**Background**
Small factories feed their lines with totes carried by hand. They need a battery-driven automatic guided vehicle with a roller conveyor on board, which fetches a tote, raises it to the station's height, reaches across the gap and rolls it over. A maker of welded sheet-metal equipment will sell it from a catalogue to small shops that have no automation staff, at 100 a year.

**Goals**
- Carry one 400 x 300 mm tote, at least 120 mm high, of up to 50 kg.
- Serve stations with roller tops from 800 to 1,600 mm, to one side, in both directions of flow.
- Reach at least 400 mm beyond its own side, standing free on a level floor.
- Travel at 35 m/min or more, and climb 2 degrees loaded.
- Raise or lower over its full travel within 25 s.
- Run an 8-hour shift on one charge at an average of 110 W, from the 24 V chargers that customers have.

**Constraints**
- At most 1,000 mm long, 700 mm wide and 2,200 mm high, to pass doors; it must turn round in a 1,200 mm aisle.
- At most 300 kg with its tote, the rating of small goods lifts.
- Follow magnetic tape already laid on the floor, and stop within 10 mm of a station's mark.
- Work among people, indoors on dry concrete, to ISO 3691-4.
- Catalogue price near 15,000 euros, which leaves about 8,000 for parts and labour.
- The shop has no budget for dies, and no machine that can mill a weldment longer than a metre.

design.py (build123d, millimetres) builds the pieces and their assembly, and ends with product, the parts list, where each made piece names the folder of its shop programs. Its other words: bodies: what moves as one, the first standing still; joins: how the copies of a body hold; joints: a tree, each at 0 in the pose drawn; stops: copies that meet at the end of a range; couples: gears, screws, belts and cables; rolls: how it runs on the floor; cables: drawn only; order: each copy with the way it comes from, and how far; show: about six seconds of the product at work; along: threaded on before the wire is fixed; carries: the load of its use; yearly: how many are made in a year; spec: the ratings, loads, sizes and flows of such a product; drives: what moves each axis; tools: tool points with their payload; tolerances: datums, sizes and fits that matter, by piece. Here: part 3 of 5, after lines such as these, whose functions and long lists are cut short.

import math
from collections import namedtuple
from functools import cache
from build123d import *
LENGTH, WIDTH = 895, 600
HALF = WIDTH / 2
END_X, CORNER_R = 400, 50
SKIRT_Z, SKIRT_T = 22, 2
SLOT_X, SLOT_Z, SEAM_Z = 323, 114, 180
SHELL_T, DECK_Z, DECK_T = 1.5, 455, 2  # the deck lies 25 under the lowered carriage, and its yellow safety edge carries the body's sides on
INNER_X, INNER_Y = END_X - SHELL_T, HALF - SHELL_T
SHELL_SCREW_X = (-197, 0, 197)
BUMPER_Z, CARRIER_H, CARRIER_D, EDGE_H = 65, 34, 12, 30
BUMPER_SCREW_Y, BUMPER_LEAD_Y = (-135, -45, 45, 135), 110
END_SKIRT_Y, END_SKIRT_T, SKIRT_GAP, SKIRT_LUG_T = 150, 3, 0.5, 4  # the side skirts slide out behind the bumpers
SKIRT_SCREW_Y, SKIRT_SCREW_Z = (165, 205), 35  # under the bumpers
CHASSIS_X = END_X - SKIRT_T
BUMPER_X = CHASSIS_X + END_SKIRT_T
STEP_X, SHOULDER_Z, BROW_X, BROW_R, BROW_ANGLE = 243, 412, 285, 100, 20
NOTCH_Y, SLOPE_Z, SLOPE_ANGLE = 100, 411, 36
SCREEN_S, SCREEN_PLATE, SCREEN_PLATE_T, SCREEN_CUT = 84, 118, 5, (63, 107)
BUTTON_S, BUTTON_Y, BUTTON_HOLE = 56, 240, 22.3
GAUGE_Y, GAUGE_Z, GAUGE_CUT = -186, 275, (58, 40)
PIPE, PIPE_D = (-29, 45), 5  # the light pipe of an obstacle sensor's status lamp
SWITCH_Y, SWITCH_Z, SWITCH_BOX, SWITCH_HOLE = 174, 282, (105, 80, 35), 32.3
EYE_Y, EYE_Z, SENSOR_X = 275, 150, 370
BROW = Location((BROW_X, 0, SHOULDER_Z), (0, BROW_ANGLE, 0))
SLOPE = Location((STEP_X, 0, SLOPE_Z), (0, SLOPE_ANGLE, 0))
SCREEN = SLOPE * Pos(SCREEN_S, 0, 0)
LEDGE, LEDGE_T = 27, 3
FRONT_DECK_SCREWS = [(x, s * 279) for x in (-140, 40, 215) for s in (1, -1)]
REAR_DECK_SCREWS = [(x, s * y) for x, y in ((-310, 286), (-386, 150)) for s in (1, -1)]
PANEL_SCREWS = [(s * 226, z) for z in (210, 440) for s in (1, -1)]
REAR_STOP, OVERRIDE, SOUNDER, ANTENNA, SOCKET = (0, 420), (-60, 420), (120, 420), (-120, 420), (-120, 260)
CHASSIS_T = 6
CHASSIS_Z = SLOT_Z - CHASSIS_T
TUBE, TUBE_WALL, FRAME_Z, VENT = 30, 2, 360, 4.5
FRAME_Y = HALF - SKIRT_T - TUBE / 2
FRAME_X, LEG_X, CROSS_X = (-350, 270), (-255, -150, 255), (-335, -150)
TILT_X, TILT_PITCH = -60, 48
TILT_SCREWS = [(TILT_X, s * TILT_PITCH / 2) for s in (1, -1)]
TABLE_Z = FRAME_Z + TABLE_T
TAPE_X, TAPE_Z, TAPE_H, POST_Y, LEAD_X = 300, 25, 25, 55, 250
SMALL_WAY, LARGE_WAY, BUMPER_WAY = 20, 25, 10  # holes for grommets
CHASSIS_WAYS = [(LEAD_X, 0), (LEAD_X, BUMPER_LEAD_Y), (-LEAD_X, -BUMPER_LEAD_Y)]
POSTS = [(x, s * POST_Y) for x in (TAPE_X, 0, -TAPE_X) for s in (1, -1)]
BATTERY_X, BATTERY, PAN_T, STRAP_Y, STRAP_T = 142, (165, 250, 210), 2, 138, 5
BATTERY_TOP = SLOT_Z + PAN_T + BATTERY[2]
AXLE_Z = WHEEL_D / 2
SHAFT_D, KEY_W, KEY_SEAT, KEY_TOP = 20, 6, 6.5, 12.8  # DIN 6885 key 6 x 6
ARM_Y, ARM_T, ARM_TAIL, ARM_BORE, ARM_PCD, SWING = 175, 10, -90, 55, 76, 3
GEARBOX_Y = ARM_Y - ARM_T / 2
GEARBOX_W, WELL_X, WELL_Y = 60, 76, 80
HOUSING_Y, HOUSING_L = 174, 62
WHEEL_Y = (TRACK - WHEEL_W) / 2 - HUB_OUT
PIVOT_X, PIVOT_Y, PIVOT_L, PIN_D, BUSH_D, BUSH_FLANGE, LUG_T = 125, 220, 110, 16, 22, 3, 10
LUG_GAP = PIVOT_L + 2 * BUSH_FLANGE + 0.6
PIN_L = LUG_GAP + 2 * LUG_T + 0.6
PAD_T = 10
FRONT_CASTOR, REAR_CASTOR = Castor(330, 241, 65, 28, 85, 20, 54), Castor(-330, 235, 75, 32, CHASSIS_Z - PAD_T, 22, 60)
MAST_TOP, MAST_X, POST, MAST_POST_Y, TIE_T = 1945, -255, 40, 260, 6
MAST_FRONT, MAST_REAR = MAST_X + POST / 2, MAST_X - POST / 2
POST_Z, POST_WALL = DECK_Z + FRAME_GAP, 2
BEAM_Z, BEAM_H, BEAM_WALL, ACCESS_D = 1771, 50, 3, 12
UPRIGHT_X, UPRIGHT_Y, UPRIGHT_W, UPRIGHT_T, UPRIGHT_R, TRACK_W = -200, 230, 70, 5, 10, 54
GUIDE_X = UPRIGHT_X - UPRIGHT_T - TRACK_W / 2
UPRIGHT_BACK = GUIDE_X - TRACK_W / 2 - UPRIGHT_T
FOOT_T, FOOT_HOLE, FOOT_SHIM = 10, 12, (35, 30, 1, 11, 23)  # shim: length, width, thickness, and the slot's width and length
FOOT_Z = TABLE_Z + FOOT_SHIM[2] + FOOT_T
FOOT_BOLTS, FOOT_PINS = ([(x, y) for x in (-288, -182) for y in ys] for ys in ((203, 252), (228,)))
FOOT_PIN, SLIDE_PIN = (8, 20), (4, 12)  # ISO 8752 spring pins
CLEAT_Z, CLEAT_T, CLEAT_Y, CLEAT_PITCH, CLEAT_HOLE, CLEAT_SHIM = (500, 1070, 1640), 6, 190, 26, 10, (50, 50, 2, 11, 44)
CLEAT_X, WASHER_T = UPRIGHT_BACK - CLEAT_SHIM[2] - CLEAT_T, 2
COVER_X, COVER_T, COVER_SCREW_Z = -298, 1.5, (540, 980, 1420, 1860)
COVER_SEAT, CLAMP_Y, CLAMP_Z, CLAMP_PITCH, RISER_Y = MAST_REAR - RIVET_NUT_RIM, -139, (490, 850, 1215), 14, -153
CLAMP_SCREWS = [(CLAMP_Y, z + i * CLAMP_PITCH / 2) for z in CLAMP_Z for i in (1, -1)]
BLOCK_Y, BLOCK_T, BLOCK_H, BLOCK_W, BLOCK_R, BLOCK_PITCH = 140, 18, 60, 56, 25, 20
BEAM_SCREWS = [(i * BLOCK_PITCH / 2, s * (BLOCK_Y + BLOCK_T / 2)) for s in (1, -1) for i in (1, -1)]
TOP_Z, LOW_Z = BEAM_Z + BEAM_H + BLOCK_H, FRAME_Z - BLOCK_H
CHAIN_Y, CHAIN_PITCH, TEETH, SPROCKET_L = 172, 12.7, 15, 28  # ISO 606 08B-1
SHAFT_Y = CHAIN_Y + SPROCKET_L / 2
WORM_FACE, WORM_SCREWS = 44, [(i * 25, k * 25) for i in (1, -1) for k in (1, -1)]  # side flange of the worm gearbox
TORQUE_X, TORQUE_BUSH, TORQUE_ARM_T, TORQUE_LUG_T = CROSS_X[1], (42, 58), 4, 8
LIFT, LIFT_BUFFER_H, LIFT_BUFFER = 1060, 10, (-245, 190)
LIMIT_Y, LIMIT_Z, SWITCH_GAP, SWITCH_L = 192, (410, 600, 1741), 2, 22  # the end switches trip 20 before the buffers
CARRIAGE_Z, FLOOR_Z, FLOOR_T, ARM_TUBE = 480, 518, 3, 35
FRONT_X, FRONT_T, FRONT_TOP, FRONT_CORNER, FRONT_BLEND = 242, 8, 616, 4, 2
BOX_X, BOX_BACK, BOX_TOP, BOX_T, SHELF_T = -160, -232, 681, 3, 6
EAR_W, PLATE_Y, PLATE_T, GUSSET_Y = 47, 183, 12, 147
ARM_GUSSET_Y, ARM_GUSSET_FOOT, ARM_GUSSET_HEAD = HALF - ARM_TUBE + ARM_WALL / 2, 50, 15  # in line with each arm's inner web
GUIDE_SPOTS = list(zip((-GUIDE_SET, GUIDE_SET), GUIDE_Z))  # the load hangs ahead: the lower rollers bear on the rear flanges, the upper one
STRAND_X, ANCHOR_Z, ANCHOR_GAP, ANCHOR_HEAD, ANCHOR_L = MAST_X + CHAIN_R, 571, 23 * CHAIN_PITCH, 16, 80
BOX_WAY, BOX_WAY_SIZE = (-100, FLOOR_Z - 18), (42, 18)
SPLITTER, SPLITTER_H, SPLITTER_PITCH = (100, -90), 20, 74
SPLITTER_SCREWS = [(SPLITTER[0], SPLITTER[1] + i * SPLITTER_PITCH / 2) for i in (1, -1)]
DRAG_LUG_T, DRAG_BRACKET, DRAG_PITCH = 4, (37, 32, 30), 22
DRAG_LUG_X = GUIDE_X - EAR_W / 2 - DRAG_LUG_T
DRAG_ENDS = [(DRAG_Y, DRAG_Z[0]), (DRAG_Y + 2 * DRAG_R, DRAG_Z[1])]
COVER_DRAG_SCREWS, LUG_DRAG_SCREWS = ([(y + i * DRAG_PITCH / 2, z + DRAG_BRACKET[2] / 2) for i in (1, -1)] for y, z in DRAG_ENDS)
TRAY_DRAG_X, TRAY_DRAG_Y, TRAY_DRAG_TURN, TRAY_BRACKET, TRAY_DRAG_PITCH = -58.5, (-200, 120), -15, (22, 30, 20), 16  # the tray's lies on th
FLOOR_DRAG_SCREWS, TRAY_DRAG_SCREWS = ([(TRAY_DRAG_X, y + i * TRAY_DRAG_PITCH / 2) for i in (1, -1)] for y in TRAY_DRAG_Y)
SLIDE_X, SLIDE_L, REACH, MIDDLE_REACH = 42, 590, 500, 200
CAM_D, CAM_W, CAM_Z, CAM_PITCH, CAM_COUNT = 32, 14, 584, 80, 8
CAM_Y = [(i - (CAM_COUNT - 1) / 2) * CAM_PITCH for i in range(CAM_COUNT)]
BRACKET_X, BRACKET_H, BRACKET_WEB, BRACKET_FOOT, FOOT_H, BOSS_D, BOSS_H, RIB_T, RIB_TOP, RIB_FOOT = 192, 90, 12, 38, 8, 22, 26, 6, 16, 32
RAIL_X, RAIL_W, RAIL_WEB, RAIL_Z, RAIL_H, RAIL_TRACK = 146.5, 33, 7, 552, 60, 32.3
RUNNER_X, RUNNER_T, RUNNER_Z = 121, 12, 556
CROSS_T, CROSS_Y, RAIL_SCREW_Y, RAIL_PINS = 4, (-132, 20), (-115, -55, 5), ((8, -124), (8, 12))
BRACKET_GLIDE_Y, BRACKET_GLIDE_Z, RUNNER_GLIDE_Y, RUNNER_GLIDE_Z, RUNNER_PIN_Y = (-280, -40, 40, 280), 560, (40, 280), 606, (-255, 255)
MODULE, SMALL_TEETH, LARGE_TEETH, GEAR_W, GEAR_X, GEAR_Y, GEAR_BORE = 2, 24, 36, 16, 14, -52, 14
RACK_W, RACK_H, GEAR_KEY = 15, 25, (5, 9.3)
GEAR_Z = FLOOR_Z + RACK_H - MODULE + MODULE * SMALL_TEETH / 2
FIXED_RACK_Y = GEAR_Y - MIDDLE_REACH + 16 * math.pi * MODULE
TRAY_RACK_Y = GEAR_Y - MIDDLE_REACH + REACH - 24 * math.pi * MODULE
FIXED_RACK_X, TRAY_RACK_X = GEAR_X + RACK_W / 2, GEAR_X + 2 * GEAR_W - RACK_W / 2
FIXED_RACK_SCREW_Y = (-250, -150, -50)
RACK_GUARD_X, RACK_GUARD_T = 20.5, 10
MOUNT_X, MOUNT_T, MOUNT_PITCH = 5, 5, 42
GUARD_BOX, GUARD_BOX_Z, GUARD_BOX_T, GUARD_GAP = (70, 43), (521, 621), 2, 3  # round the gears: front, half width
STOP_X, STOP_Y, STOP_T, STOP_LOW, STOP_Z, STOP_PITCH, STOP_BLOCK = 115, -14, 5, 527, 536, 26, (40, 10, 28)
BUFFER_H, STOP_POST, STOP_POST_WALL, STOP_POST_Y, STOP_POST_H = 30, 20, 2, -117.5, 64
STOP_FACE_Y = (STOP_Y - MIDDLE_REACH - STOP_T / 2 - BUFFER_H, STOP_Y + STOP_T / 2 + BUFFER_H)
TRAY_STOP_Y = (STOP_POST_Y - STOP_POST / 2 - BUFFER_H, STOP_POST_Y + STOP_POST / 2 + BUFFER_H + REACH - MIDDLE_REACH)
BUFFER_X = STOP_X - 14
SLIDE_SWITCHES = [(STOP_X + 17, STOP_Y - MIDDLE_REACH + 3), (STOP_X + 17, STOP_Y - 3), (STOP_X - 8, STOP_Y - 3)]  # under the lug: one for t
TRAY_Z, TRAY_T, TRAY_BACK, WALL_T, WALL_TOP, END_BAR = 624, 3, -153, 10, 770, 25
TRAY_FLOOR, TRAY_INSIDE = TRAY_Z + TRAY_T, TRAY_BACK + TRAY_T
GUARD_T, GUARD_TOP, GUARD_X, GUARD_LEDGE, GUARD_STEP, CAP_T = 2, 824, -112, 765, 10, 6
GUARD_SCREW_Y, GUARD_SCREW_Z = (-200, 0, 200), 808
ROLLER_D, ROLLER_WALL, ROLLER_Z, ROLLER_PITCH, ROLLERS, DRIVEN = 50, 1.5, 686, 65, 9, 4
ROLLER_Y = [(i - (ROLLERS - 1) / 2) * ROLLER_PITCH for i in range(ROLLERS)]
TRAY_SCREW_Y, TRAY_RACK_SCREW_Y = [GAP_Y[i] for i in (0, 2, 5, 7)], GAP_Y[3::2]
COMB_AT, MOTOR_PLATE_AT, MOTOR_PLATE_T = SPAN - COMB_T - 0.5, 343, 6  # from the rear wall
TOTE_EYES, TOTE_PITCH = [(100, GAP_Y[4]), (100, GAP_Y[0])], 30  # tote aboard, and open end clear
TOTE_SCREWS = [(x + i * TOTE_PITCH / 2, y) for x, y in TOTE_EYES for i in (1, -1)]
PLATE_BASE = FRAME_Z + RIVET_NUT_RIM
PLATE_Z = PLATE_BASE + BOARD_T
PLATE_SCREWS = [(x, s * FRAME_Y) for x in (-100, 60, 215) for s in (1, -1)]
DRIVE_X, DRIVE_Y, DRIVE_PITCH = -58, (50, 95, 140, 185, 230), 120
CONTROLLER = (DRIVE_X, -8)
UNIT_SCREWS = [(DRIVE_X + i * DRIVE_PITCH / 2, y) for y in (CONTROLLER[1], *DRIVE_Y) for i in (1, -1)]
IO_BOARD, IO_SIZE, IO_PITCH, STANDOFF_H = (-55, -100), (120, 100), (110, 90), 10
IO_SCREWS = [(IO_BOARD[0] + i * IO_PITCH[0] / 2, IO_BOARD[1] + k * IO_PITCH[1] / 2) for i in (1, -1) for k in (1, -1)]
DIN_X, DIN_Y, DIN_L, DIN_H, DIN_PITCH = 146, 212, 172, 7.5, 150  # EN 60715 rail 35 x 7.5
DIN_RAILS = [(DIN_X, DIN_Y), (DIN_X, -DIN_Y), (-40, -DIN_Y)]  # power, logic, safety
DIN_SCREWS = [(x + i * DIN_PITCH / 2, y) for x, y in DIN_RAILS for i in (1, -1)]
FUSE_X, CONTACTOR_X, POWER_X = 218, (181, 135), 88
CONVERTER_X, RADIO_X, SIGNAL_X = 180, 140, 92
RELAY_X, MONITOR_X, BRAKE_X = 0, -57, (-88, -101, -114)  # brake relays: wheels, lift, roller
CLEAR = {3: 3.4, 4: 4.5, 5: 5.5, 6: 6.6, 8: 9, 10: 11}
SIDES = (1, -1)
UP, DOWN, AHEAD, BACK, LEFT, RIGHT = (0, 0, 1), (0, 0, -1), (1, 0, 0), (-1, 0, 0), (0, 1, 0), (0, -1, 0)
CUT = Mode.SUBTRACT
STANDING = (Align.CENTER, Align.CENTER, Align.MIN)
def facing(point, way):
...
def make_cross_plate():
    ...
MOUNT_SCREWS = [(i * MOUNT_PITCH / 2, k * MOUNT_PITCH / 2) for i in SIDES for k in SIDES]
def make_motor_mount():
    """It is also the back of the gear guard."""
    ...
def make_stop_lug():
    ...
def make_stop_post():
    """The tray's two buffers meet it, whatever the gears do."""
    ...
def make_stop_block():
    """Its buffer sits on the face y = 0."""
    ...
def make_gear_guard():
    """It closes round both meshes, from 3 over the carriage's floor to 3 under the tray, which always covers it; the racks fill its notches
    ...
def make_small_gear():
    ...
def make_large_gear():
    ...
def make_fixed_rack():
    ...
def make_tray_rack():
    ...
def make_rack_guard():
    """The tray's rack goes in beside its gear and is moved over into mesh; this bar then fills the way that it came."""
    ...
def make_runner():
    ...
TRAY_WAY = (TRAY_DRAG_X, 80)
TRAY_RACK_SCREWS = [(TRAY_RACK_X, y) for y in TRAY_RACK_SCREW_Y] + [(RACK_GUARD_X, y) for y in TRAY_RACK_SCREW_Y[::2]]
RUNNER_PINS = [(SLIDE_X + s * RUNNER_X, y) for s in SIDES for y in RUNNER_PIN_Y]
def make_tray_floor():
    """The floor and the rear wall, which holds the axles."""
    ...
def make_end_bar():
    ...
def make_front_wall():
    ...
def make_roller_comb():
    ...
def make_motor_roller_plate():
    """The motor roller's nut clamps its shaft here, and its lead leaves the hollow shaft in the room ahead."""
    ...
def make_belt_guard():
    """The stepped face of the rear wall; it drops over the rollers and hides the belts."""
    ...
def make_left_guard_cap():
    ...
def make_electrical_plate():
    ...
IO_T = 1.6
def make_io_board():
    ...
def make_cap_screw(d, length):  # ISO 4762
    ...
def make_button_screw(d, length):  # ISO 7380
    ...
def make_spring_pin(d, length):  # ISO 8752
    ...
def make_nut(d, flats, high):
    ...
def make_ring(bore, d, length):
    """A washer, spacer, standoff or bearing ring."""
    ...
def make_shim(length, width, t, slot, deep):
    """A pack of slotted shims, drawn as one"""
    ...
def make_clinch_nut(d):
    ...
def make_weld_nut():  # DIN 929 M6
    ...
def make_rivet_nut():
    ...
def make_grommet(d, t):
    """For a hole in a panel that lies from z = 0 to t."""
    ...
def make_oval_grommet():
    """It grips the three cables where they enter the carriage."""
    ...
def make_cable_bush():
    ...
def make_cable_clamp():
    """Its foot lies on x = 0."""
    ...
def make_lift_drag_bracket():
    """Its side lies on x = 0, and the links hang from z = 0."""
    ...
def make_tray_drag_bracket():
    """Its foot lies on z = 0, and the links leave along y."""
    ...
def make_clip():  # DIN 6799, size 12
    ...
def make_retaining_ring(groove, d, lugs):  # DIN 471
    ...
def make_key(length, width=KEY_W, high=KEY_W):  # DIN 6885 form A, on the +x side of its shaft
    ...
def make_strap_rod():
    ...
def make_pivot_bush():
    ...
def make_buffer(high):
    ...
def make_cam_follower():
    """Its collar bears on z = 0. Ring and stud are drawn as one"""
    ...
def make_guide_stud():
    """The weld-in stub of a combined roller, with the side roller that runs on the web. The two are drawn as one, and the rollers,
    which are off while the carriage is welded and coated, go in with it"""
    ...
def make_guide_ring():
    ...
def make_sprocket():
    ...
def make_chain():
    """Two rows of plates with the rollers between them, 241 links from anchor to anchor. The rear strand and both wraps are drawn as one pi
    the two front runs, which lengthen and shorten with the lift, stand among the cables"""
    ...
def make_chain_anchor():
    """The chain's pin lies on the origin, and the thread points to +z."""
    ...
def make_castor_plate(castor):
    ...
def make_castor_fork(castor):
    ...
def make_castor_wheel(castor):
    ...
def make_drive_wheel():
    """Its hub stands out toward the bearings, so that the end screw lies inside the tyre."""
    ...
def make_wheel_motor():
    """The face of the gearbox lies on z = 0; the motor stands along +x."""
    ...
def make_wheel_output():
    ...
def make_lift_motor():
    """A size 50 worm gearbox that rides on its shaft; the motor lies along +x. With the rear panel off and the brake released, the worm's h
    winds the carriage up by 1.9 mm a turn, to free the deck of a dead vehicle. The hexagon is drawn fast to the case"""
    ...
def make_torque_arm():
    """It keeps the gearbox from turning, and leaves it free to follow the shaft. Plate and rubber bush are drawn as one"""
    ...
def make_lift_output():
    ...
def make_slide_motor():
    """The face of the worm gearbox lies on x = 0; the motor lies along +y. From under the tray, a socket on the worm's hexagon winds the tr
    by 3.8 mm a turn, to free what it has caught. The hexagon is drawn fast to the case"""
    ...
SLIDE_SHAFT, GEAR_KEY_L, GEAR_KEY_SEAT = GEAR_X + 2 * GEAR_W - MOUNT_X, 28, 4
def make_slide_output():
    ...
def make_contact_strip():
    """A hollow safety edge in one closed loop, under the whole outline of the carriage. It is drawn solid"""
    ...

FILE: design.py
@cache
def make_bumper_edge():
    nose, half = LENGTH / 2 - BUMPER_X, EDGE_H / 2
    with BuildPart() as edge:
        extrude(Plane.XZ * outline((7, -10), (10, -10), (10, -6), (CARRIER_D, -6), (CARRIER_D, -half), (nose, -half, 7), (nose, half, 7), (CARRIER_D, half), (CARRIER_D, 6), (10, 6), (10, 10), (7, 10)), HALF, both=True)
        fillet([rim for end in edge.faces().filter_by(Axis.Y) for rim in end.edges() if rim.center().X > CARRIER_D + 1], 3)  # its moulded end caps
    return edge.part


@cache
def make_panel_unit(thread, head, high, deep):
    """A unit that goes through a panel at z = 0, with a nut behind."""
    with BuildPart() as unit:
        turned((0, -deep), (thread - 2, -deep), (thread - 2, -14), (thread, -14), (thread, 0), (head, 0), (head, high - 1.5), (head - 3, high), (0, high))
    return unit.part


@cache
def make_button_cap():
    """It is pressed in by 4 mm, but drawn fast to its button"""
    with BuildPart() as cap:
        turned((0, 0), (25, 0), (25, 2), (20, 3.5), (0, 4))
    return cap.part


@cache
def make_switch_handle():
    """Pulled out, it connects the battery; it doesn't turn. It is drawn fast to its switch"""
    with BuildPart() as handle:
        rounds("Z", 40, (0, 6))
        extrude(window((-45, 45), (-11, 11), 8), 25, dir=UP)
    return handle.part


@cache
def make_gauge():
    w, h = GAUGE_CUT[0] / 2, GAUGE_CUT[1] / 2
    with BuildPart() as gauge:
        block((0, 3), (-w - 5, w + 5), (-h - 5, h + 5))
        block((-28, 0), (0.15 - w, w - 0.15), (0.15 - h, h - 0.15))
        for s in SIDES:  # barbs
            extrude(outline((-SHELL_T - 0.05, s * (w - 1)), (-SHELL_T - 0.05, s * (w + 0.5)), (-9, s * (w - 0.15)), (-9, s * (w - 1))), 5, both=True)
            block((-12, -1), (s * (w - 1.3), s * (w - 3)), (-6, 6), CUT)
        block((2, 3), (-22, 22), (-8, 8), CUT)
        block((3, 4), (-w - 5, w + 5), (-h - 5, h + 5))  # the bezel's rim
        block((3, 4), (-w - 1, w + 1), (-h - 1, h + 1), CUT)
    return gauge.part


@cache
def make_pane(x, y, z):
    """The glass of a display or sensor."""
    with BuildPart() as pane:
        Box(x, y, z, align=STANDING)
    return pane.part


@cache
def make_touchscreen():
    with BuildPart() as screen:
        block((-37, 37), (-58, 58), (SCREEN_PLATE_T, SCREEN_PLATE_T + 2))
        with Locations((0, 0, -25)):
            Box(SCREEN_CUT[0] - 1, SCREEN_CUT[1] - 1, 25 + SCREEN_PLATE_T, align=STANDING)
        block((-28, 28), (-47.5, 47.5), (SCREEN_PLATE_T + 1, SCREEN_PLATE_T + 2), CUT)
        block((-25, 25), (-25, 25), (-25.5, -25))
        holes("Z", 4, (-25.5, -16), [(0, s * 18) for s in SIDES])
    return screen.part


@cache
def make_obstacle_sensor():
    with BuildPart() as sensor:
        block((-24, 22), (-40, 40), (0, 62))
        holes("Z", 4, (0, 9), [(0, s * 25) for s in SIDES])
        rounds("X", PIPE_D, (22, 26.5), [PIPE])
    return sensor.part


@cache
def make_obstacle_window():
    with BuildPart() as pane:
        block((22, 26), (-40, 40), (0, 62))
        holes("X", PIPE_D, (22, 26), [PIPE])
    return pane.part


@cache
def make_floor_sensor(x, y):
    with BuildPart() as sensor:
        extrude(window((-x / 2, x / 2), (-y / 2, y / 2), 3), TAPE_H, dir=UP)
        holes("Z", CLEAR[5], (0, TAPE_H), [(0, s * POST_Y) for s in SIDES])
        holes("Z", 10, (0, 9), [(0, s * POST_Y) for s in SIDES])
    return sensor.part


@cache
def make_inductive_switch():
    """Its face lies on z = 0."""
    with BuildPart() as switch:
        turned((0, 0), (10.5, 0), (10.5, -1), (12, -1), (12, -SWITCH_L), (0, -SWITCH_L))
    return switch.part


@cache
def make_tote_eye():
    with BuildPart() as eye:
        block((-20, 20), (-6, 6), (0, 5))
        block((-10, 10), (-6, 6), (5, 28))
        holes("Z", CLEAR[4], (0, 5), [(s * TOTE_PITCH / 2, 0) for s in SIDES])
    return eye.part


@cache
def make_tilt_sensor():
    with BuildPart() as sensor:
        block((-18, 18), (-30, 30), (0, 5))
        block((-18, 18), (-17, 17), (5, 26))
        holes("Z", CLEAR[4], (0, 5), [(0, s * TILT_PITCH / 2) for s in SIDES])
    return sensor.part


@cache
def make_splitter():
    with BuildPart() as box:
        extrude(window((-15, 15), (-45, 45), 4), SPLITTER_H, dir=DOWN)
        holes("Z", CLEAR[4], (-SPLITTER_H, 0), [(0, s * SPLITTER_PITCH / 2) for s in SIDES])
    return box.part


@cache
def make_battery():
    with BuildPart() as battery:
        Box(*BATTERY, align=STANDING)
        fillet(battery.edges().filter_by(Axis.Z), 8)
        rounds("Z", 22, (BATTERY[2], BATTERY[2] + 14), [(s * 50, 90) for s in SIDES])  # terminals
        for s in SIDES:  # carrying handles, beside the strap
            bow = folded([(-55, BATTERY[2]), (-55, BATTERY[2] + 34), (55, BATTERY[2] + 34), (55, BATTERY[2])], 8, 8)
            extrude(Plane.YZ.offset(s * 33) * bow, 6, both=True)
    return battery.part


@cache
def make_flanged_unit(width, high):
    """A drive or controller on a base plate, with its plugs on the +x face."""
    end = DRIVE_PITCH / 2
    with BuildPart() as unit:
        block((-end - 6, end + 6), (-width / 2, width / 2), (0, 3))
        block((8 - end, end - 14), (-width / 2, width / 2), (3, high))
        for z in range(16, high - 12, 20):
            block((end - 14, end - 6), (4 - width / 2, width / 2 - 4), (z, z + 12))
        holes("Z", CLEAR[4], (0, 3), [(s * end, 0) for s in SIDES])
    return unit.part


@cache
def make_din_rail():
    with BuildPart() as rail:
        half = [(12.5, 1), (12.5, DIN_H), (17.5, DIN_H), (17.5, DIN_H - 1), (13.5, DIN_H - 1), (13.5, 0)]
        extrude(Plane.YZ * outline(*half, *[(-y, z) for y, z in reversed(half)]), DIN_L / 2, both=True)
        holes("Z", CLEAR[4], (0, 1), [(s * DIN_PITCH / 2, 0) for s in SIDES])
    return rail.part


@cache
def make_din_unit(width, high):
    """A module that clips over the lips of a 35 mm rail, whose top is z = 0."""
    half = [(17.55, 0), (17.55, -1.05), (17, -1.05), (17.55, -4), (19, -4), (19, 0), (40, 0), (40, high - 22), (23, high - 22), (23, high)]
    with BuildPart() as unit:
        extrude(Plane.YZ * outline(*half, *[(-y, z) for y, z in reversed(half)]), width / 2, both=True)
    return unit.part


# Places

ENDS = (Rot(0, 0, 0), Rot(0, 0, 180))
MIDDLE, TRAY = Pos(0, -MIDDLE_REACH, 0), Pos(0, -REACH, 0)


def outward(side, x, y, z):
    """A place on the left (1) or the right (-1), whose z axis points out of that side."""
    return facing((x, side * y, z), (0, side, 0))


def on_top(spots, z):
    return [Pos(x, y, z) for x, y in spots]


def beneath(spots, z):
    return [facing((x, y, z), DOWN) for x, y in spots]


def on_panel(spot):
    return facing((-END_X - SHELL_T, *spot), BACK)


def roller(y, z=ROLLER_Z):
    return TRAY * facing((TRAY_INSIDE, y, z), AHEAD)


def castor_axle(castor, place):
    return place * facing((-castor.trail, 0, castor.d / 2 - castor.high), LEFT)


FLIP = Rot(180, 0, 0)
HOUSINGS = [outward(s, 0, HOUSING_Y, AXLE_Z) for s in SIDES]
GEARBOXES = [outward(s, 0, GEARBOX_Y, AXLE_Z) for s in SIDES]
AXLES = [place * Pos(0, 0, -GEARBOX_W) for place in GEARBOXES]
AXLE_ENDS = [place * Pos(0, 0, AXLE_L) for place in AXLES]
WHEEL_BEARINGS = [place * Pos(0, 0, z) for place in HOUSINGS for z in (0, HOUSING_L - 14)]
PINS = [outward(s, PIVOT_X, PIVOT_Y - LUG_GAP / 2 - LUG_T, AXLE_Z) for s in SIDES]
FRONT_CASTORS, REAR_CASTORS = ([Pos(castor.x, s * castor.y, castor.high) for s in SIDES] for castor in (FRONT_CASTOR, REAR_CASTOR))
CASTORS = [(castor, place) for castor, places in ((FRONT_CASTOR, FRONT_CASTORS), (REAR_CASTOR, REAR_CASTORS)) for place in places]
SHAFTS = [facing((MAST_X, 0, LOW_Z), LEFT) * Rot(0, 0, 180), facing((MAST_X, 0, TOP_Z), LEFT)]
SHAFT_SIDES = [shaft * side for shaft in SHAFTS for side in (Location(), FLIP)]
BLOCK_SCREWS = [(MAST_X + x, y) for x, y in BEAM_SCREWS]
LIFT_BUFFERS = [(LIFT_BUFFER[0], s * LIFT_BUFFER[1]) for s in SIDES]
GUIDES = [outward(s, GUIDE_X + x, PLATE_Y + PLATE_T, z) for s in SIDES for x, z in GUIDE_SPOTS]
FOOT_SHIMS = [Pos(x, s * y, TABLE_Z) * ENDS[x < MAST_X] for s in SIDES for x, y in FOOT_BOLTS]
CLEAT_SCREWS = [facing((CLEAT_X, s * CLEAT_Y, z + i * CLEAT_PITCH / 2), BACK) for s in SIDES for z in CLEAT_Z for i in SIDES]
LIFT_SWITCHES = [(s * LIMIT_Y, z) for s in SIDES for z in LIMIT_Z]
STRANDS = [(STRAND_X, s * CHAIN_Y) for s in SIDES]
ANCHOR_NUTS = beneath(STRANDS, CARRIAGE_Z) + on_top(STRANDS, BOX_TOP) + on_top(STRANDS, CARRIAGE_Z + SHELF_T) + beneath(STRANDS, BOX_TOP - SHELF_T)
LIFT_DRAG_ENDS = [Pos(x, *spot) * end for x, spot, end in zip((COVER_X + COVER_T, DRAG_LUG_X), DRAG_ENDS, ENDS)]
TRAY_DRAG_ENDS = [Pos(TRAY_DRAG_X, TRAY_DRAG_Y[0], FLOOR_Z), TRAY * Pos(TRAY_DRAG_X, TRAY_DRAG_Y[1], TRAY_Z) * FLIP]
STAGES = [Pos(SLIDE_X, 0, 0) * end for end in ENDS]
BRACKETS = [stage * Plane((BRACKET_X, 0, FLOOR_Z), x_dir=RIGHT, z_dir=BACK).location for stage in STAGES]
STOP_BLOCKS = [Pos(BUFFER_X, y, FLOOR_Z) * end for y, end in zip(STOP_FACE_Y, ENDS)] + [TRAY * Pos(STOP_X, y, TRAY_Z) * end * Rot(0, 180, 0) for y, end in zip(TRAY_STOP_Y, ENDS)]
SLIDE_BUFFERS = [place * facing((0, 0, STOP_Z - FLOOR_Z), LEFT) for place in STOP_BLOCKS]
PINION = MIDDLE * facing((MOUNT_X, GEAR_Y, GEAR_Z), AHEAD)
START, STOPS = BROW * Pos(BUTTON_S, -BUTTON_Y, 0), [BROW * Pos(BUTTON_S, BUTTON_Y, 0), on_panel(REAR_STOP)]
SWITCH = facing((INNER_X - SWITCH_BOX[2], SWITCH_Y, SWITCH_Z), AHEAD)
EYES = [end * facing((SLOT_X, s * EYE_Y, EYE_Z), AHEAD) for end in ENDS for s in SIDES]
STRAP_RODS = [(BATTERY_X, s * STRAP_Y) for s in SIDES]
DIN_Z = PLATE_Z + DIN_H
DECK_SCREWS = FRONT_DECK_SCREWS + REAR_DECK_SCREWS

if __name__ == "__main__":
    end_washer, wide_washer, panel_nut, large_nut = make_ring(8.4, 28, 3), make_ring(5.3, 22, WASHER_T), make_ring(22, 30, 5), make_ring(32, 42, 6)
    button, m4, m5, m5_long = make_panel_unit(22, 34, 13, 42), make_button_screw(4, 8), make_button_screw(5, 8), make_button_screw(5, 12)
    assembly = Compound(children=[
        Pos(0, 0, CHASSIS_Z) * make_chassis_plate(),  # Chassis plate-1
        *[Pos(0, 0, SKIRT_Z) * end * make_skirt() for end in ENDS],  # Skirt
        *[end * Pos(CHASSIS_X, 0, SKIRT_Z) * make_end_skirt() for end in ENDS],  # End skirt
        *[Pos(i * (CHASSIS_X - SKIRT_LUG_T / 2), 0, 0) * end * make_skirt_lug() for i in SIDES for end in ENDS],  # Skirt lug
        *[facing((i * END_X, s * y, SKIRT_SCREW_Z), (i, 0, 0)) * m5 for i in SIDES for s in SIDES for y in SKIRT_SCREW_Y],  # Skirt screw, thread lock
        Pos(0, FRAME_Y - TUBE / 2, SLOT_Z) * make_left_sill(),  # Left sill-1
        Pos(0, TUBE / 2 - FRAME_Y, SLOT_Z) * make_right_sill(),  # Right sill-1
        *[end * Pos(SLOT_X, 0, SLOT_Z) * make_slot_wall() for end in ENDS],  # Slot wall
        *[Pos(x, s * FRAME_Y, SLOT_Z) * make_leg() for s in SIDES for x in LEG_X],  # Frame leg

        Pos(0, FRAME_Y, FRAME_Z - TUBE / 2) * make_left_side_rail(),  # Left frame tube-1
        Pos(0, -FRAME_Y, FRAME_Z - TUBE / 2) * make_right_side_rail(),  # Right frame tube-1
        *[Pos(x, 0, FRAME_Z - TUBE / 2) * make_cross_tube() for x in CROSS_X],  # Cross tube
        Pos(0, 0, FRAME_Z) * make_mast_table(),  # Mast table-1
        Pos(MAST_X, 0, TABLE_Z) * make_deck_bearer(),  # Deck bearer-1
        *[Pos(PIVOT_X, s * (PIVOT_Y + i * (LUG_GAP + LUG_T) / 2), AXLE_Z) * make_pivot_lug() for s in SIDES for i in SIDES],  # Pivot lug
        *[place * make_castor_seat() for place in REAR_CASTORS],  # Castor seat
        Pos(TORQUE_X, TORQUE_BUSH[1], LOW_Z) * make_torque_lug(),  # Torque lug-1
        Pos(BATTERY_X, 0, SLOT_Z) * make_battery_tray(),  # Battery tray-1
        *[end * Pos(BUMPER_X, 0, BUMPER_Z) * make_bumper_carrier() for end in ENDS],  # Bumper carrier
        *[end * Pos(BUMPER_X, 0, BUMPER_Z) * make_bumper_edge() for end in ENDS],  # Bumper edge
        *[end * facing((CHASSIS_X, y, BUMPER_Z), BACK) * make_cap_screw(6, 10) for end in ENDS for y in BUMPER_SCREW_Y],  # Bumper screw, thread lock
        *[place * make_castor_plate(FRONT_CASTOR) for place in FRONT_CASTORS],  # Front castor plate
        *[place * make_castor_fork(FRONT_CASTOR) for place in FRONT_CASTORS],  # Front castor fork
        *[castor_axle(FRONT_CASTOR, place) * make_castor_wheel(FRONT_CASTOR) for place in FRONT_CASTORS],  # Front castor wheel
        *[place * make_castor_plate(REAR_CASTOR) for place in REAR_CASTORS],  # Castor plate
        *[place * make_castor_fork(REAR_CASTOR) for place in REAR_CASTORS],  # Castor fork
        *[castor_axle(REAR_CASTOR, place) * make_castor_wheel(REAR_CASTOR) for place in REAR_CASTORS],  # Castor wheel
        *[place * spot * make_cap_screw(8, 12) for castor, place in CASTORS for spot in beneath(square(castor.pitch), -4)],  # Castor screw, thread lock
        *[Pos(0, s * ARM_Y, AXLE_Z) * make_swing_arm() for s in SIDES],  # Swing arm
        *[outward(s, PIVOT_X, PIVOT_Y - PIVOT_L / 2, AXLE_Z) * make_pivot_tube() for s in SIDES],  # Pivot tube
        *[place * Pos(0, 0, PAD_T / 2) * side * make_castor_pad() for place, side in zip(FRONT_CASTORS, (Location(), FLIP))],  # Castor pad
        *[facing((PIVOT_X, s * PIVOT_Y + i * PIVOT_L / 2, AXLE_Z), (0, -i, 0)) * make_pivot_bush() for s in SIDES for i in SIDES],  # Pivot bush
        *[place * make_pivot_pin() for place in PINS],  # Pivot pin
        *[place * Pos(0, 0, PIN_L) * make_clip() for place in PINS],  # Pivot clip
        *[place * make_wheel_housing() for place in HOUSINGS],  # Wheel housing
        *[place * make_ring(28.66, 47, 14) for place in WHEEL_BEARINGS],  # Wheel bearing outer
        *[place * make_ring(20, 28.6, 14) for place in WHEEL_BEARINGS],  # Wheel bearing inner
        *[place * Pos(0, 0, 14) * make_bearing_spacer() for place in HOUSINGS],  # Bearing spacer
        *[place * make_wheel_motor() for place in GEARBOXES],  # Wheel motor
        *[place * make_wheel_output() for place in GEARBOXES],  # Wheel motor output
        *[place * Pos(x, y, FLANGE_Z + FLANGE_T) * make_cap_screw(6, 30) for place in HOUSINGS for x, y in ARM_SCREWS],  # Housing screw, thread lock
        *[place * make_wheel_axle() for place in AXLES],  # Wheel axle
        *[place * Pos(0, 0, AXLE_RING) * make_retaining_ring(AXLE_GROOVE[0], 24, 13) for place in AXLES],  # Axle ring
        *[place * Pos(KEY_SEAT, 0, z) * make_key(KEY_L) for place in AXLES for z in AXLE_KEYS],  # Axle key
        *[outward(s, 0, WHEEL_Y, AXLE_Z) * make_drive_wheel() for s in SIDES],  # Drive wheel
        *[place * end_washer for place in AXLE_ENDS + [side * Pos(0, 0, SHAFT_Y) for side in SHAFT_SIDES]],  # End washer
        *[place * Pos(0, 0, 3) * make_cap_screw(8, 16) for place in AXLE_ENDS + [side * Pos(0, 0, SHAFT_Y) for side in SHAFT_SIDES]],  # End screw, thread lock
        *[place * make_sensor_post() for place in on_top(POSTS, TAPE_Z + TAPE_H)],  # Sensor post
        *[Pos(s * TAPE_X, 0, TAPE_Z) * make_floor_sensor(30, 180) for s in SIDES],  # Tape sensor
        Pos(0, 0, TAPE_Z) * make_floor_sensor(80, 130),  # RFID reader-1
        *[place * make_cap_screw(5, 80) for place in beneath(POSTS, TAPE_Z + 9)],  # Sensor screw, nylon patch
        *[end * Pos(SENSOR_X, 0, SLOT_Z) * make_obstacle_sensor() for end in ENDS],  # Obstacle sensor
        *[end * Pos(SENSOR_X, 0, SLOT_Z) * make_obstacle_window() for end in ENDS],  # Obstacle sensor window
        *[place * make_cap_screw(4, 12) for place in beneath([(i * SENSOR_X, k * 25) for i in SIDES for k in SIDES], CHASSIS_Z)],  # Obstacle sensor screw, nylon patch
        *[place * make_panel_unit(18, 24, 14, 22) for place in EYES],  # Corner sensor
        *[place * Pos(0, 0, -SKIRT_T - 4) * make_nut(18, 24, 4) for place in EYES],  # Corner sensor nut
        Pos(TILT_X, 0, SLOT_Z) * make_tilt_sensor(),  # Tilt sensor-1
        *[place * make_button_screw(4, 12) for place in on_top(TILT_SCREWS, SLOT_Z + 5)],  # Tilt sensor screw, nylon patch
        Pos(BATTERY_X, 0, SLOT_Z + PAN_T) * make_battery(),  # Battery-1
        Pos(BATTERY_X, 0, BATTERY_TOP) * make_battery_strap(),  # Battery strap-1
        *[place * make_strap_rod() for place in on_top(STRAP_RODS, CHASSIS_Z + 235)],  # Strap rod, thread lock
        *[place * make_nut(6, 10, 7) for place in on_top(STRAP_RODS, BATTERY_TOP + STRAP_T)],  # Strap nut
        *[place * make_rivet_nut() for place in on_top(PLATE_SCREWS, FRAME_Z) + [outward(s, x, FRAME_Y + TUBE / 2, FRAME_Z - TUBE / 2) for s in SIDES for x in SHELL_SCREW_X]],  # Rivet nut
        *[facing((MAST_REAR, s * MAST_POST_Y, z), BACK) * make_rivet_nut() for s in SIDES for z in COVER_SCREW_Z],  # Rivet nut
        *[place * make_grommet(SMALL_WAY, CHASSIS_T) for place in on_top(CHASSIS_WAYS, CHASSIS_Z)],  # Chassis grommet
        *[end * facing((SLOT_X, 0, EYE_Z), BACK) * make_grommet(SMALL_WAY, SKIRT_T) for end in ENDS],  # Slot grommet
        *[end * facing((CHASSIS_X, BUMPER_LEAD_Y, BUMPER_Z), BACK) * make_cable_bush() for end in ENDS],  # Cable bush
        Pos(0, 0, PLATE_BASE) * make_electrical_plate(),  # Electrical plate-1
        *[place * m5 for place in on_top(PLATE_SCREWS, PLATE_Z)],  # Plate screw, thread lock
        *[Pos(DRIVE_X, y, PLATE_Z) * make_flanged_unit(36, 82) for y in DRIVE_Y[:3]],  # Servo drive
        *[Pos(DRIVE_X, y, PLATE_Z) * make_flanged_unit(28, 72) for y in DRIVE_Y[3:]],  # Brushless drive
        Pos(*CONTROLLER, PLATE_Z) * make_flanged_unit(64, 76),  # Vehicle controller-1
        *[place * m4 for place in on_top(UNIT_SCREWS, PLATE_Z + 3) + on_top(DIN_SCREWS, PLATE_Z + 1)],  # Unit screw, thread lock
        *[place * make_clinch_nut(4) for place in beneath(UNIT_SCREWS + DIN_SCREWS, PLATE_BASE) + on_top(SPLITTER_SCREWS, FLOOR_Z)],  # Small clinch nut
        *[TRAY * place * make_clinch_nut(4) for place in beneath(TOTE_SCREWS, TRAY_Z) + [facing((TRAY_INSIDE, y, GUARD_SCREW_Z), AHEAD) for y in GUARD_SCREW_Y]],  # Small clinch nut
        *[place * make_ring(3, 4.2, STANDOFF_H) for place in on_top(IO_SCREWS, PLATE_BASE)],  # Board standoff
        Pos(*IO_BOARD, PLATE_BASE + STANDOFF_H) * make_io_board(),  # IO board-1
        *[place * make_button_screw(3, 6) for place in on_top(IO_SCREWS, PLATE_BASE + STANDOFF_H + IO_T)],  # Board screw, thread lock
        *[place * make_din_rail() for place in on_top(DIN_RAILS, PLATE_Z)],  # DIN rail
        Pos(FUSE_X, DIN_Y, DIN_Z) * make_din_unit(26, 68),  # Main fuse-1
        *[Pos(x, DIN_Y, DIN_Z) * make_din_unit(45, 72) for x in CONTACTOR_X],  # Contactor
        Pos(POWER_X, DIN_Y, DIN_Z) * make_din_unit(46, 68),  # Power terminals-1
        Pos(RELAY_X, -DIN_Y, DIN_Z) * make_din_unit(68, 72),  # Safety relay-1
        Pos(MONITOR_X, -DIN_Y, DIN_Z) * make_din_unit(45, 72),  # Speed monitor-1
        *[Pos(x, -DIN_Y, DIN_Z) * make_din_unit(12.5, 72) for x in BRAKE_X],  # Brake relay
        Pos(CONVERTER_X, -DIN_Y, DIN_Z) * make_din_unit(40, 72),  # Converter-1
        Pos(RADIO_X, -DIN_Y, DIN_Z) * make_din_unit(30, 60),  # Radio-1
        Pos(SIGNAL_X, -DIN_Y, DIN_Z) * make_din_unit(56, 56),  # Signal terminals-1
        Pos(0, 0, SEAM_Z) * make_shell(),  # Shell-1
        Pos(BROW_X, 0, SHOULDER_Z) * make_left_shoulder(),  # Left console top-1
        Pos(BROW_X, 0, SHOULDER_Z) * make_right_shoulder(),  # Right console top-1
        *[Pos(STEP_X, s * (NOTCH_Y + SHELL_T / 2), SHOULDER_Z) * make_cheek() for s in SIDES],  # Console cheek
        SLOPE * make_screen_slope(),  # Screen slope-1
        Pos(STEP_X, 0, SHOULDER_Z) * make_step_wall(),  # Step wall-1
        SWITCH * make_switch_box(),  # Switch box-1
        Pos(0, 0, DECK_Z - DECK_T - LEDGE_T) * make_deck_ledge(),  # Deck ledge-1
        *[place * make_clinch_nut(5) for place in [facing((-INNER_X, *spot), AHEAD) for spot in PANEL_SCREWS] + beneath(DECK_SCREWS, DECK_Z - DECK_T - LEDGE_T)],  # Clinch nut
        *[outward(s, x, HALF, FRAME_Z - TUBE / 2) * m5 for s in SIDES for x in SHELL_SCREW_X],  # Shell screw, thread lock
        SCREEN * make_screen_plate(),  # Screen plate-1
        SCREEN * make_touchscreen(),  # Touchscreen-1
        SCREEN * Pos(0, 0, SCREEN_PLATE_T + 1) * make_pane(56, 95, 1),  # Touchscreen glass-1
        SCREEN * make_screen_clamp(),  # Screen clamp-1
        *[SCREEN * place * m4 for place in beneath([(0, s * 18) for s in SIDES], -27)],  # Screen screw, thread lock
        START * button,  # Start button-1
        START * Pos(0, 0, 13) * make_button_cap(),  # Start button cap-1
        *[place * button for place in STOPS],  # Stop button
        *[place * Pos(0, 0, 13) * make_button_cap() for place in STOPS],  # Stop button cap
        on_panel(OVERRIDE) * make_panel_unit(22, 30, 18, 42),  # Key switch-1
        on_panel(SOUNDER) * make_panel_unit(22, 30, 16, 40),  # Sounder-1
        on_panel(ANTENNA) * make_panel_unit(22, 40, 24, 20),  # Antenna-1
        *[place * Pos(0, 0, -SHELL_T - 5) * panel_nut for place in (START, *STOPS, on_panel(SOUNDER), on_panel(ANTENNA), on_panel(OVERRIDE))],  # Panel nut
        SWITCH * Pos(0, 0, SHELL_T) * make_panel_unit(32, 48, 4, 45),  # Main switch-1
        SWITCH * Pos(0, 0, SHELL_T + 4) * make_switch_handle(),  # Main switch handle-1
        on_panel(SOCKET) * make_panel_unit(32, 46, 14, 40),  # Charge socket-1
        *[place * Pos(0, 0, -6) * large_nut for place in (SWITCH, on_panel(SOCKET) * Pos(0, 0, -SHELL_T))],  # Large panel nut
        Pos(END_X, GAUGE_Y, GAUGE_Z) * make_gauge(),  # Battery gauge-1
        facing((END_X + 2, GAUGE_Y, GAUGE_Z), AHEAD) * make_pane(16, 44, 1),  # Battery gauge glass-1
        Pos(-END_X, 0, 0) * make_rear_panel(),  # Rear panel-1
        *[on_panel(spot) * m5 for spot in PANEL_SCREWS],  # Panel screw, thread lock
        Pos(0, 0, DECK_Z - DECK_T) * make_front_deck(),  # Front deck-1
        Pos(0, 0, DECK_Z) * make_contact_strip(),  # Contact strip-1
        Pos(0, 0, DECK_Z - DECK_T) * make_rear_deck(),  # Rear deck-1
        *[place * m5 for place in on_top(DECK_SCREWS, DECK_Z)],  # Deck screw, thread lock
        Pos(GUIDE_X, UPRIGHT_Y, FOOT_Z) * make_left_upright(),  # Left upright-1
        Pos(GUIDE_X, -UPRIGHT_Y, FOOT_Z) * make_right_upright(),  # Right upright-1
        *[Pos(0, 0, FOOT_Z - FOOT_T / 2) * side * make_mast_foot() for side in (Location(), FLIP)],  # Mast foot
        *[place * make_shim(*FOOT_SHIM) for place in FOOT_SHIMS],  # Foot shim
        *[Pos(x, s * y, FOOT_Z) * make_cap_screw(10, 20) for s in SIDES for x, y in FOOT_BOLTS],  # Foot bolt, thread lock
        *[Pos(x, s * y, FRAME_Z) * make_spring_pin(*FOOT_PIN) for s in SIDES for x, y in FOOT_PINS],  # Foot pin
        *[Pos(MAST_X, s * MAST_POST_Y, POST_Z) * make_mast_post() for s in SIDES],  # Mast post
        Pos(MAST_X, 0, BEAM_Z + BEAM_H / 2) * make_crossmember(),  # Crossmember-1
        *[place * Rot(0, 0, 90) * make_weld_nut() for place in on_top(LIFT_BUFFERS, BEAM_Z + BEAM_WALL)],  # Buffer weld nut
        Pos(MAST_X, 0, MAST_TOP - TIE_T) * make_top_tie(),  # Top tie-1
        *[Pos(CLEAT_X + CLEAT_T / 2, s * CLEAT_Y, z) * end * make_mast_cleat() for s, end in zip(SIDES, ENDS) for z in CLEAT_Z],  # Mast cleat
        *[facing((UPRIGHT_BACK, s * CLEAT_Y, z), BACK) * make_shim(*CLEAT_SHIM) for s in SIDES for z in CLEAT_Z],  # Cleat shim
        *[place * wide_washer for place in CLEAT_SCREWS],  # Cleat washer
        *[place * Pos(0, 0, WASHER_T) * make_button_screw(5, 16) for place in CLEAT_SCREWS],  # Cleat screw, thread lock
        Pos(COVER_SEAT, 0, POST_Z) * make_mast_cover(),  # Mast cover-1
        *[Pos(COVER_X + COVER_T, CLAMP_Y, z) * make_cable_clamp() for z in CLAMP_Z],  # Cable clamp
        *[facing((COVER_X, *spot), BACK) * m4 for spot in CLAMP_SCREWS + COVER_DRAG_SCREWS],  # Clamp screw, thread lock
        *[place * make_lift_drag_bracket() for place in LIFT_DRAG_ENDS],  # Lift drag chain bracket
        *[facing((COVER_SEAT - COVER_T, s * MAST_POST_Y, z), BACK) * m5 for s in SIDES for z in COVER_SCREW_Z],  # Cover screw, thread lock
        *[side * Pos(0, 0, BLOCK_Y) * make_bearing_block() for side in SHAFT_SIDES],  # Bearing block
        *[side * Pos(0, 0, JOURNAL_Y) * make_ring(27.06, 42, 12) for side in SHAFT_SIDES],  # Lift bearing outer
        *[side * Pos(0, 0, JOURNAL_Y) * make_ring(20, 27, 12) for side in SHAFT_SIDES],  # Lift bearing inner
        *[place * make_cap_screw(6, 25) for place in on_top(BLOCK_SCREWS, TABLE_Z)],  # Lower block screw, thread lock
        *[place * make_cap_screw(6, 20) for place in beneath(BLOCK_SCREWS, BEAM_Z + BEAM_H - BEAM_WALL)],  # Top block screw, thread lock
        SHAFTS[0] * make_lower_shaft(),  # Lower shaft-1
        SHAFTS[1] * make_top_shaft(),  # Top shaft-1
        *[side * Pos(KEY_SEAT, 0, CHAIN_Y) * make_key(SPROCKET_KEY_L) for side in SHAFT_SIDES],  # Sprocket key
        SHAFTS[0] * Pos(WORM_KEY_SEAT, 0, 0) * make_key(WORM_KEY_L, WORM_KEY_W, 7),  # Gearbox key-1
        *[side * Pos(0, 0, CHAIN_Y) * make_sprocket() for side in SHAFT_SIDES],  # Sprocket
        Pos(MAST_X, 0, LOW_Z) * make_lift_motor(),  # Lift motor-1
        SHAFTS[0] * Pos(0, 0, WORM_W / 2) * make_lift_output(),  # Lift motor output-1
        *[side * Pos(0, 0, RING_Z + 0.05) * make_retaining_ring(RING_GROOVE[0], 30, 16.5) for side in SHAFT_SIDES[:2]],  # Retaining ring
        Pos(MAST_X, 0, LOW_Z) * make_torque_arm(),  # Torque arm-1
        *[facing((MAST_X + x, WORM_FACE + TORQUE_ARM_T, LOW_Z + z), LEFT) * make_cap_screw(8, 12) for x, z in WORM_SCREWS],  # Gearbox screw, thread lock
        facing((TORQUE_X, TORQUE_BUSH[0], LOW_Z), RIGHT) * make_cap_screw(8, 25),  # Torque arm screw, thread lock-1
        *[Pos(MAST_X, s * CHAIN_Y, LOW_Z) * make_chain() for s in SIDES],  # Lift chain
        *[place * make_buffer(LIFT_BUFFER_H) for place in on_top(LIFT_BUFFERS, FOOT_Z) + beneath(LIFT_BUFFERS, BEAM_Z)],  # Lift buffer
        *[place * make_buffer(BUFFER_H) for place in SLIDE_BUFFERS],  # Rubber buffer
        *[facing((GUIDE_X - EAR_W / 2 - SWITCH_GAP, *spot), AHEAD) * make_inductive_switch() for spot in LIFT_SWITCHES],  # Limit switch
        *[place * make_inductive_switch() for place in on_top(SLIDE_SWITCHES, STOP_LOW - SWITCH_GAP)],  # Limit switch
        *[place * make_nut(12, 18, 6) for place in [facing((UPRIGHT_BACK, *spot), BACK) for spot in LIFT_SWITCHES] + on_top(SLIDE_SWITCHES, FLOOR_Z) + beneath(SLIDE_SWITCHES, FLOOR_Z - FLOOR_T)],  # Switch nut
        *[Pos(0, 0, z) * make_carriage_shelf() for z in (CARRIAGE_Z, BOX_TOP - SHELF_T)],  # Carriage shelf
        Pos(BOX_X, 0, CARRIAGE_Z + SHELF_T) * make_box_wall(),  # Box wall-1
        *[Pos(BOX_X - BOX_T, s * GUSSET_Y, CARRIAGE_Z + SHELF_T) * make_gusset() for s in SIDES],  # Gusset
        *[Pos(BOX_X - BOX_T, s * ARM_GUSSET_Y, CARRIAGE_Z + SHELF_T) * make_arm_gusset() for s in SIDES],  # Arm gusset
        *[Pos(GUIDE_X, s * (PLATE_Y + PLATE_T / 2), CARRIAGE_Z) * make_roller_plate() for s in SIDES],  # Roller plate
        *[Pos(BOX_X, s * (HALF - ARM_TUBE / 2), CARRIAGE_Z + ARM_TUBE / 2) * make_carriage_arm() for s in SIDES],  # Carriage arm
        Pos(0, 0, FLOOR_Z) * make_carriage_floor(),  # Carriage floor-1
        Pos(FRONT_X, 0, CARRIAGE_Z) * make_front_plate(),  # Front plate-1
        *[place * make_guide_stud() for place in GUIDES],  # Guide roller stud
        *[place * make_guide_ring() for place in GUIDES],  # Guide roller
        *[place * make_chain_anchor() for place in on_top(STRANDS, ANCHOR_Z - ANCHOR_GAP / 2) + [place * FLIP for place in on_top(STRANDS, ANCHOR_Z + ANCHOR_GAP / 2)]],  # Chain anchor
        *[place * make_nut(8, 13, 6.8) for place in ANCHOR_NUTS],  # Anchor nut
        Pos(DRAG_LUG_X, DRAG_ENDS[1][0], CARRIAGE_Z) * make_drag_lug(),  # Drag chain lug-1
        *[facing((DRAG_LUG_X + DRAG_LUG_T, *spot), AHEAD) * make_button_screw(4, 12) for spot in LUG_DRAG_SCREWS],  # Lug screw, thread lock
        *[place * make_tray_drag_bracket() for place in TRAY_DRAG_ENDS],  # Tray drag chain bracket
        *[place * m4 for place in beneath(FLOOR_DRAG_SCREWS, FLOOR_Z - FLOOR_T) + [TRAY * spot for spot in on_top(TRAY_DRAG_SCREWS, TRAY_FLOOR)]],  # Drag chain screw, thread lock
        *[place * make_grommet(LARGE_WAY, FLOOR_T) for place in beneath(FLOOR_WAYS, FLOOR_Z) + [TRAY * Pos(*TRAY_WAY, TRAY_Z)]],  # Floor grommet
        facing((BOX_X, *BOX_WAY), BACK) * Rot(0, 0, 90) * make_oval_grommet(),  # Oval grommet-1
        Pos(*SPLITTER, FLOOR_Z - FLOOR_T) * make_splitter(),  # Sensor splitter-1
        *[place * make_cap_screw(4, 25) for place in beneath(SPLITTER_SCREWS, FLOOR_Z - FLOOR_T - SPLITTER_H)],  # Splitter screw, nylon patch
        *[place * make_ribbed_bracket() for place in BRACKETS],  # Ribbed bracket
        *[place * Pos(y, CAM_Z - FLOOR_Z, BOSS_H) * make_cam_follower() for place in BRACKETS for y in CAM_Y],  # Cam follower
        *[place * make_button_screw(6, 16) for place in beneath(BRACKET_SCREWS, FLOOR_Z - FLOOR_T)],  # Bracket screw, thread lock
        *[place * Pos(y, BRACKET_GLIDE_Z - FLOOR_Z, BRACKET_WEB) * make_bracket_glide() for place in BRACKETS for y in BRACKET_GLIDE_Y],  # Bracket glide
        *[place * make_spring_pin(*SLIDE_PIN) for place in on_top(BRACKET_PINS, FLOOR_Z - FLOOR_T)],  # Slide pin

        *[MIDDLE * place * make_spring_pin(*SLIDE_PIN) for place in on_top(CROSS_PINS, RAIL_Z - CROSS_T)],  # Slide pin
        *[TRAY * place * make_spring_pin(*SLIDE_PIN) for place in beneath(RUNNER_PINS, TRAY_FLOOR)],  # Slide pin
        Pos(FIXED_RACK_X, FIXED_RACK_Y, FLOOR_Z) * make_fixed_rack(),  # Fixed rack-1
        *[place * make_stop_block() for place in STOP_BLOCKS],  # Stop block
        *[place * m5_long for place in beneath(STOP_SCREWS, FLOOR_Z - FLOOR_T) + [TRAY * spot for spot in on_top(TRAY_STOP_SCREWS, TRAY_FLOOR)]],  # Stop screw, thread lock
        *[MIDDLE * stage * Pos(RAIL_X, 0, RAIL_Z) * Rot(0, 0, 180 * k) * make_slide_rail() for k, stage in enumerate(STAGES)],  # Slide rail
        MIDDLE * Pos(0, 0, RAIL_Z) * make_cross_plate(),  # Cross plate-1
        *[MIDDLE * place * m5_long for place in beneath([(SLIDE_X + s * RAIL_X, y) for s in SIDES for y in RAIL_SCREW_Y], RAIL_Z - CROSS_T)],  # Rail screw, thread lock
        MIDDLE * Pos(MOUNT_X, GEAR_Y, GEAR_Z) * make_motor_mount(),  # Motor mount-1
        MIDDLE * Pos(STOP_X, STOP_Y, RAIL_Z - CROSS_T) * make_stop_lug(),  # Stop lug-1
        MIDDLE * Pos(STOP_X, STOP_POST_Y, RAIL_Z) * make_stop_post(),  # Stop post-1
        MIDDLE * Pos(0, GEAR_Y, GUARD_BOX_Z[0]) * make_gear_guard(),  # Gear guard-1
        MIDDLE * Pos(MOUNT_X, GEAR_Y, GEAR_Z) * make_slide_motor(),  # Slide motor-1
        PINION * make_slide_output(),  # Slide motor output-1
        *[PINION * Pos(x, y, MOUNT_T) * m5_long for x, y in MOUNT_SCREWS],  # Motor screw, thread lock
        PINION * Pos(GEAR_KEY_SEAT, 0, GEAR_X - MOUNT_X + GEAR_W) * make_key(GEAR_KEY_L, GEAR_KEY[0], GEAR_KEY[0]),  # Gear key-1
        PINION * Pos(0, 0, GEAR_X - MOUNT_X) * make_small_gear(),  # Small gear-1
        PINION * Pos(0, 0, GEAR_X - MOUNT_X + GEAR_W) * make_large_gear(),  # Large gear-1
        PINION * Pos(0, 0, SLIDE_SHAFT) * wide_washer,  # Gear washer-1
        PINION * Pos(0, 0, SLIDE_SHAFT + WASHER_T) * m5_long,  # Gear screw, thread lock-1
        TRAY * Pos(0, 0, TRAY_Z) * make_tray_floor(),  # Tray floor-1
        *[TRAY * Pos(GUARD_X + 1, s * (SLIDE_L - END_BAR) / 2, TRAY_FLOOR + END_BAR / 2) * make_end_bar() for s in SIDES],  # End bar
        TRAY * Pos(TRAY_INSIDE + COMB_AT, 0, TRAY_FLOOR) * make_roller_comb(),  # Roller comb-1
        TRAY * Pos(TRAY_INSIDE + MOTOR_PLATE_AT, ROLLER_Y[DRIVEN], TRAY_FLOOR) * make_motor_roller_plate(),  # Motor roller plate-1
        TRAY * Pos(FRONT_X - WALL_T, 0, TRAY_FLOOR) * make_front_wall(),  # Front wall-1
        *[TRAY * place * m5_long for place in beneath([(FRONT_X - WALL_T / 2, y) for y in TRAY_SCREW_Y], TRAY_Z)],  # Wall screw, thread lock
        *[TRAY * Pos(SLIDE_X + s * RUNNER_X, 0, TRAY_Z) * make_runner() for s in SIDES],  # Runner
        *[TRAY * facing((SLIDE_X + s * (RUNNER_X + RUNNER_T / 2), y, RUNNER_GLIDE_Z), (s, 0, 0)) * make_runner_glide() for s in SIDES for y in RUNNER_GLIDE_Y],  # Runner glide
        *[TRAY * stage * facing((RUNNER_X + RUNNER_T / 2, y, CAM_Z), AHEAD) * make_cam_follower() for stage in STAGES for y in CAM_Y],  # Tray cam follower
        *[TRAY * stage * Pos(RUNNER_X, y, TRAY_FLOOR) * make_button_screw(6, 16) for stage in STAGES for y in TRAY_SCREW_Y],  # Runner screw, thread lock
        TRAY * Pos(TRAY_RACK_X, TRAY_RACK_Y, TRAY_Z) * FLIP * make_tray_rack(),  # Tray rack-1
        TRAY * Pos(RACK_GUARD_X, TRAY_RACK_Y, TRAY_Z) * make_rack_guard(),  # Rack guard-1
        *[place * m5_long for place in beneath([(FIXED_RACK_X, y) for y in FIXED_RACK_SCREW_Y], FLOOR_Z - FLOOR_T) + [TRAY * spot for spot in on_top(TRAY_RACK_SCREWS, TRAY_FLOOR)]],  # Rack screw, thread lock
        TRAY * Pos(0, 0, TRAY_Z) * make_belt_guard(),  # Belt guard-1
        TRAY * Pos(GUARD_X, SLIDE_L / 2 - CAP_T, TRAY_Z) * make_left_guard_cap(),  # Left guard cap-1
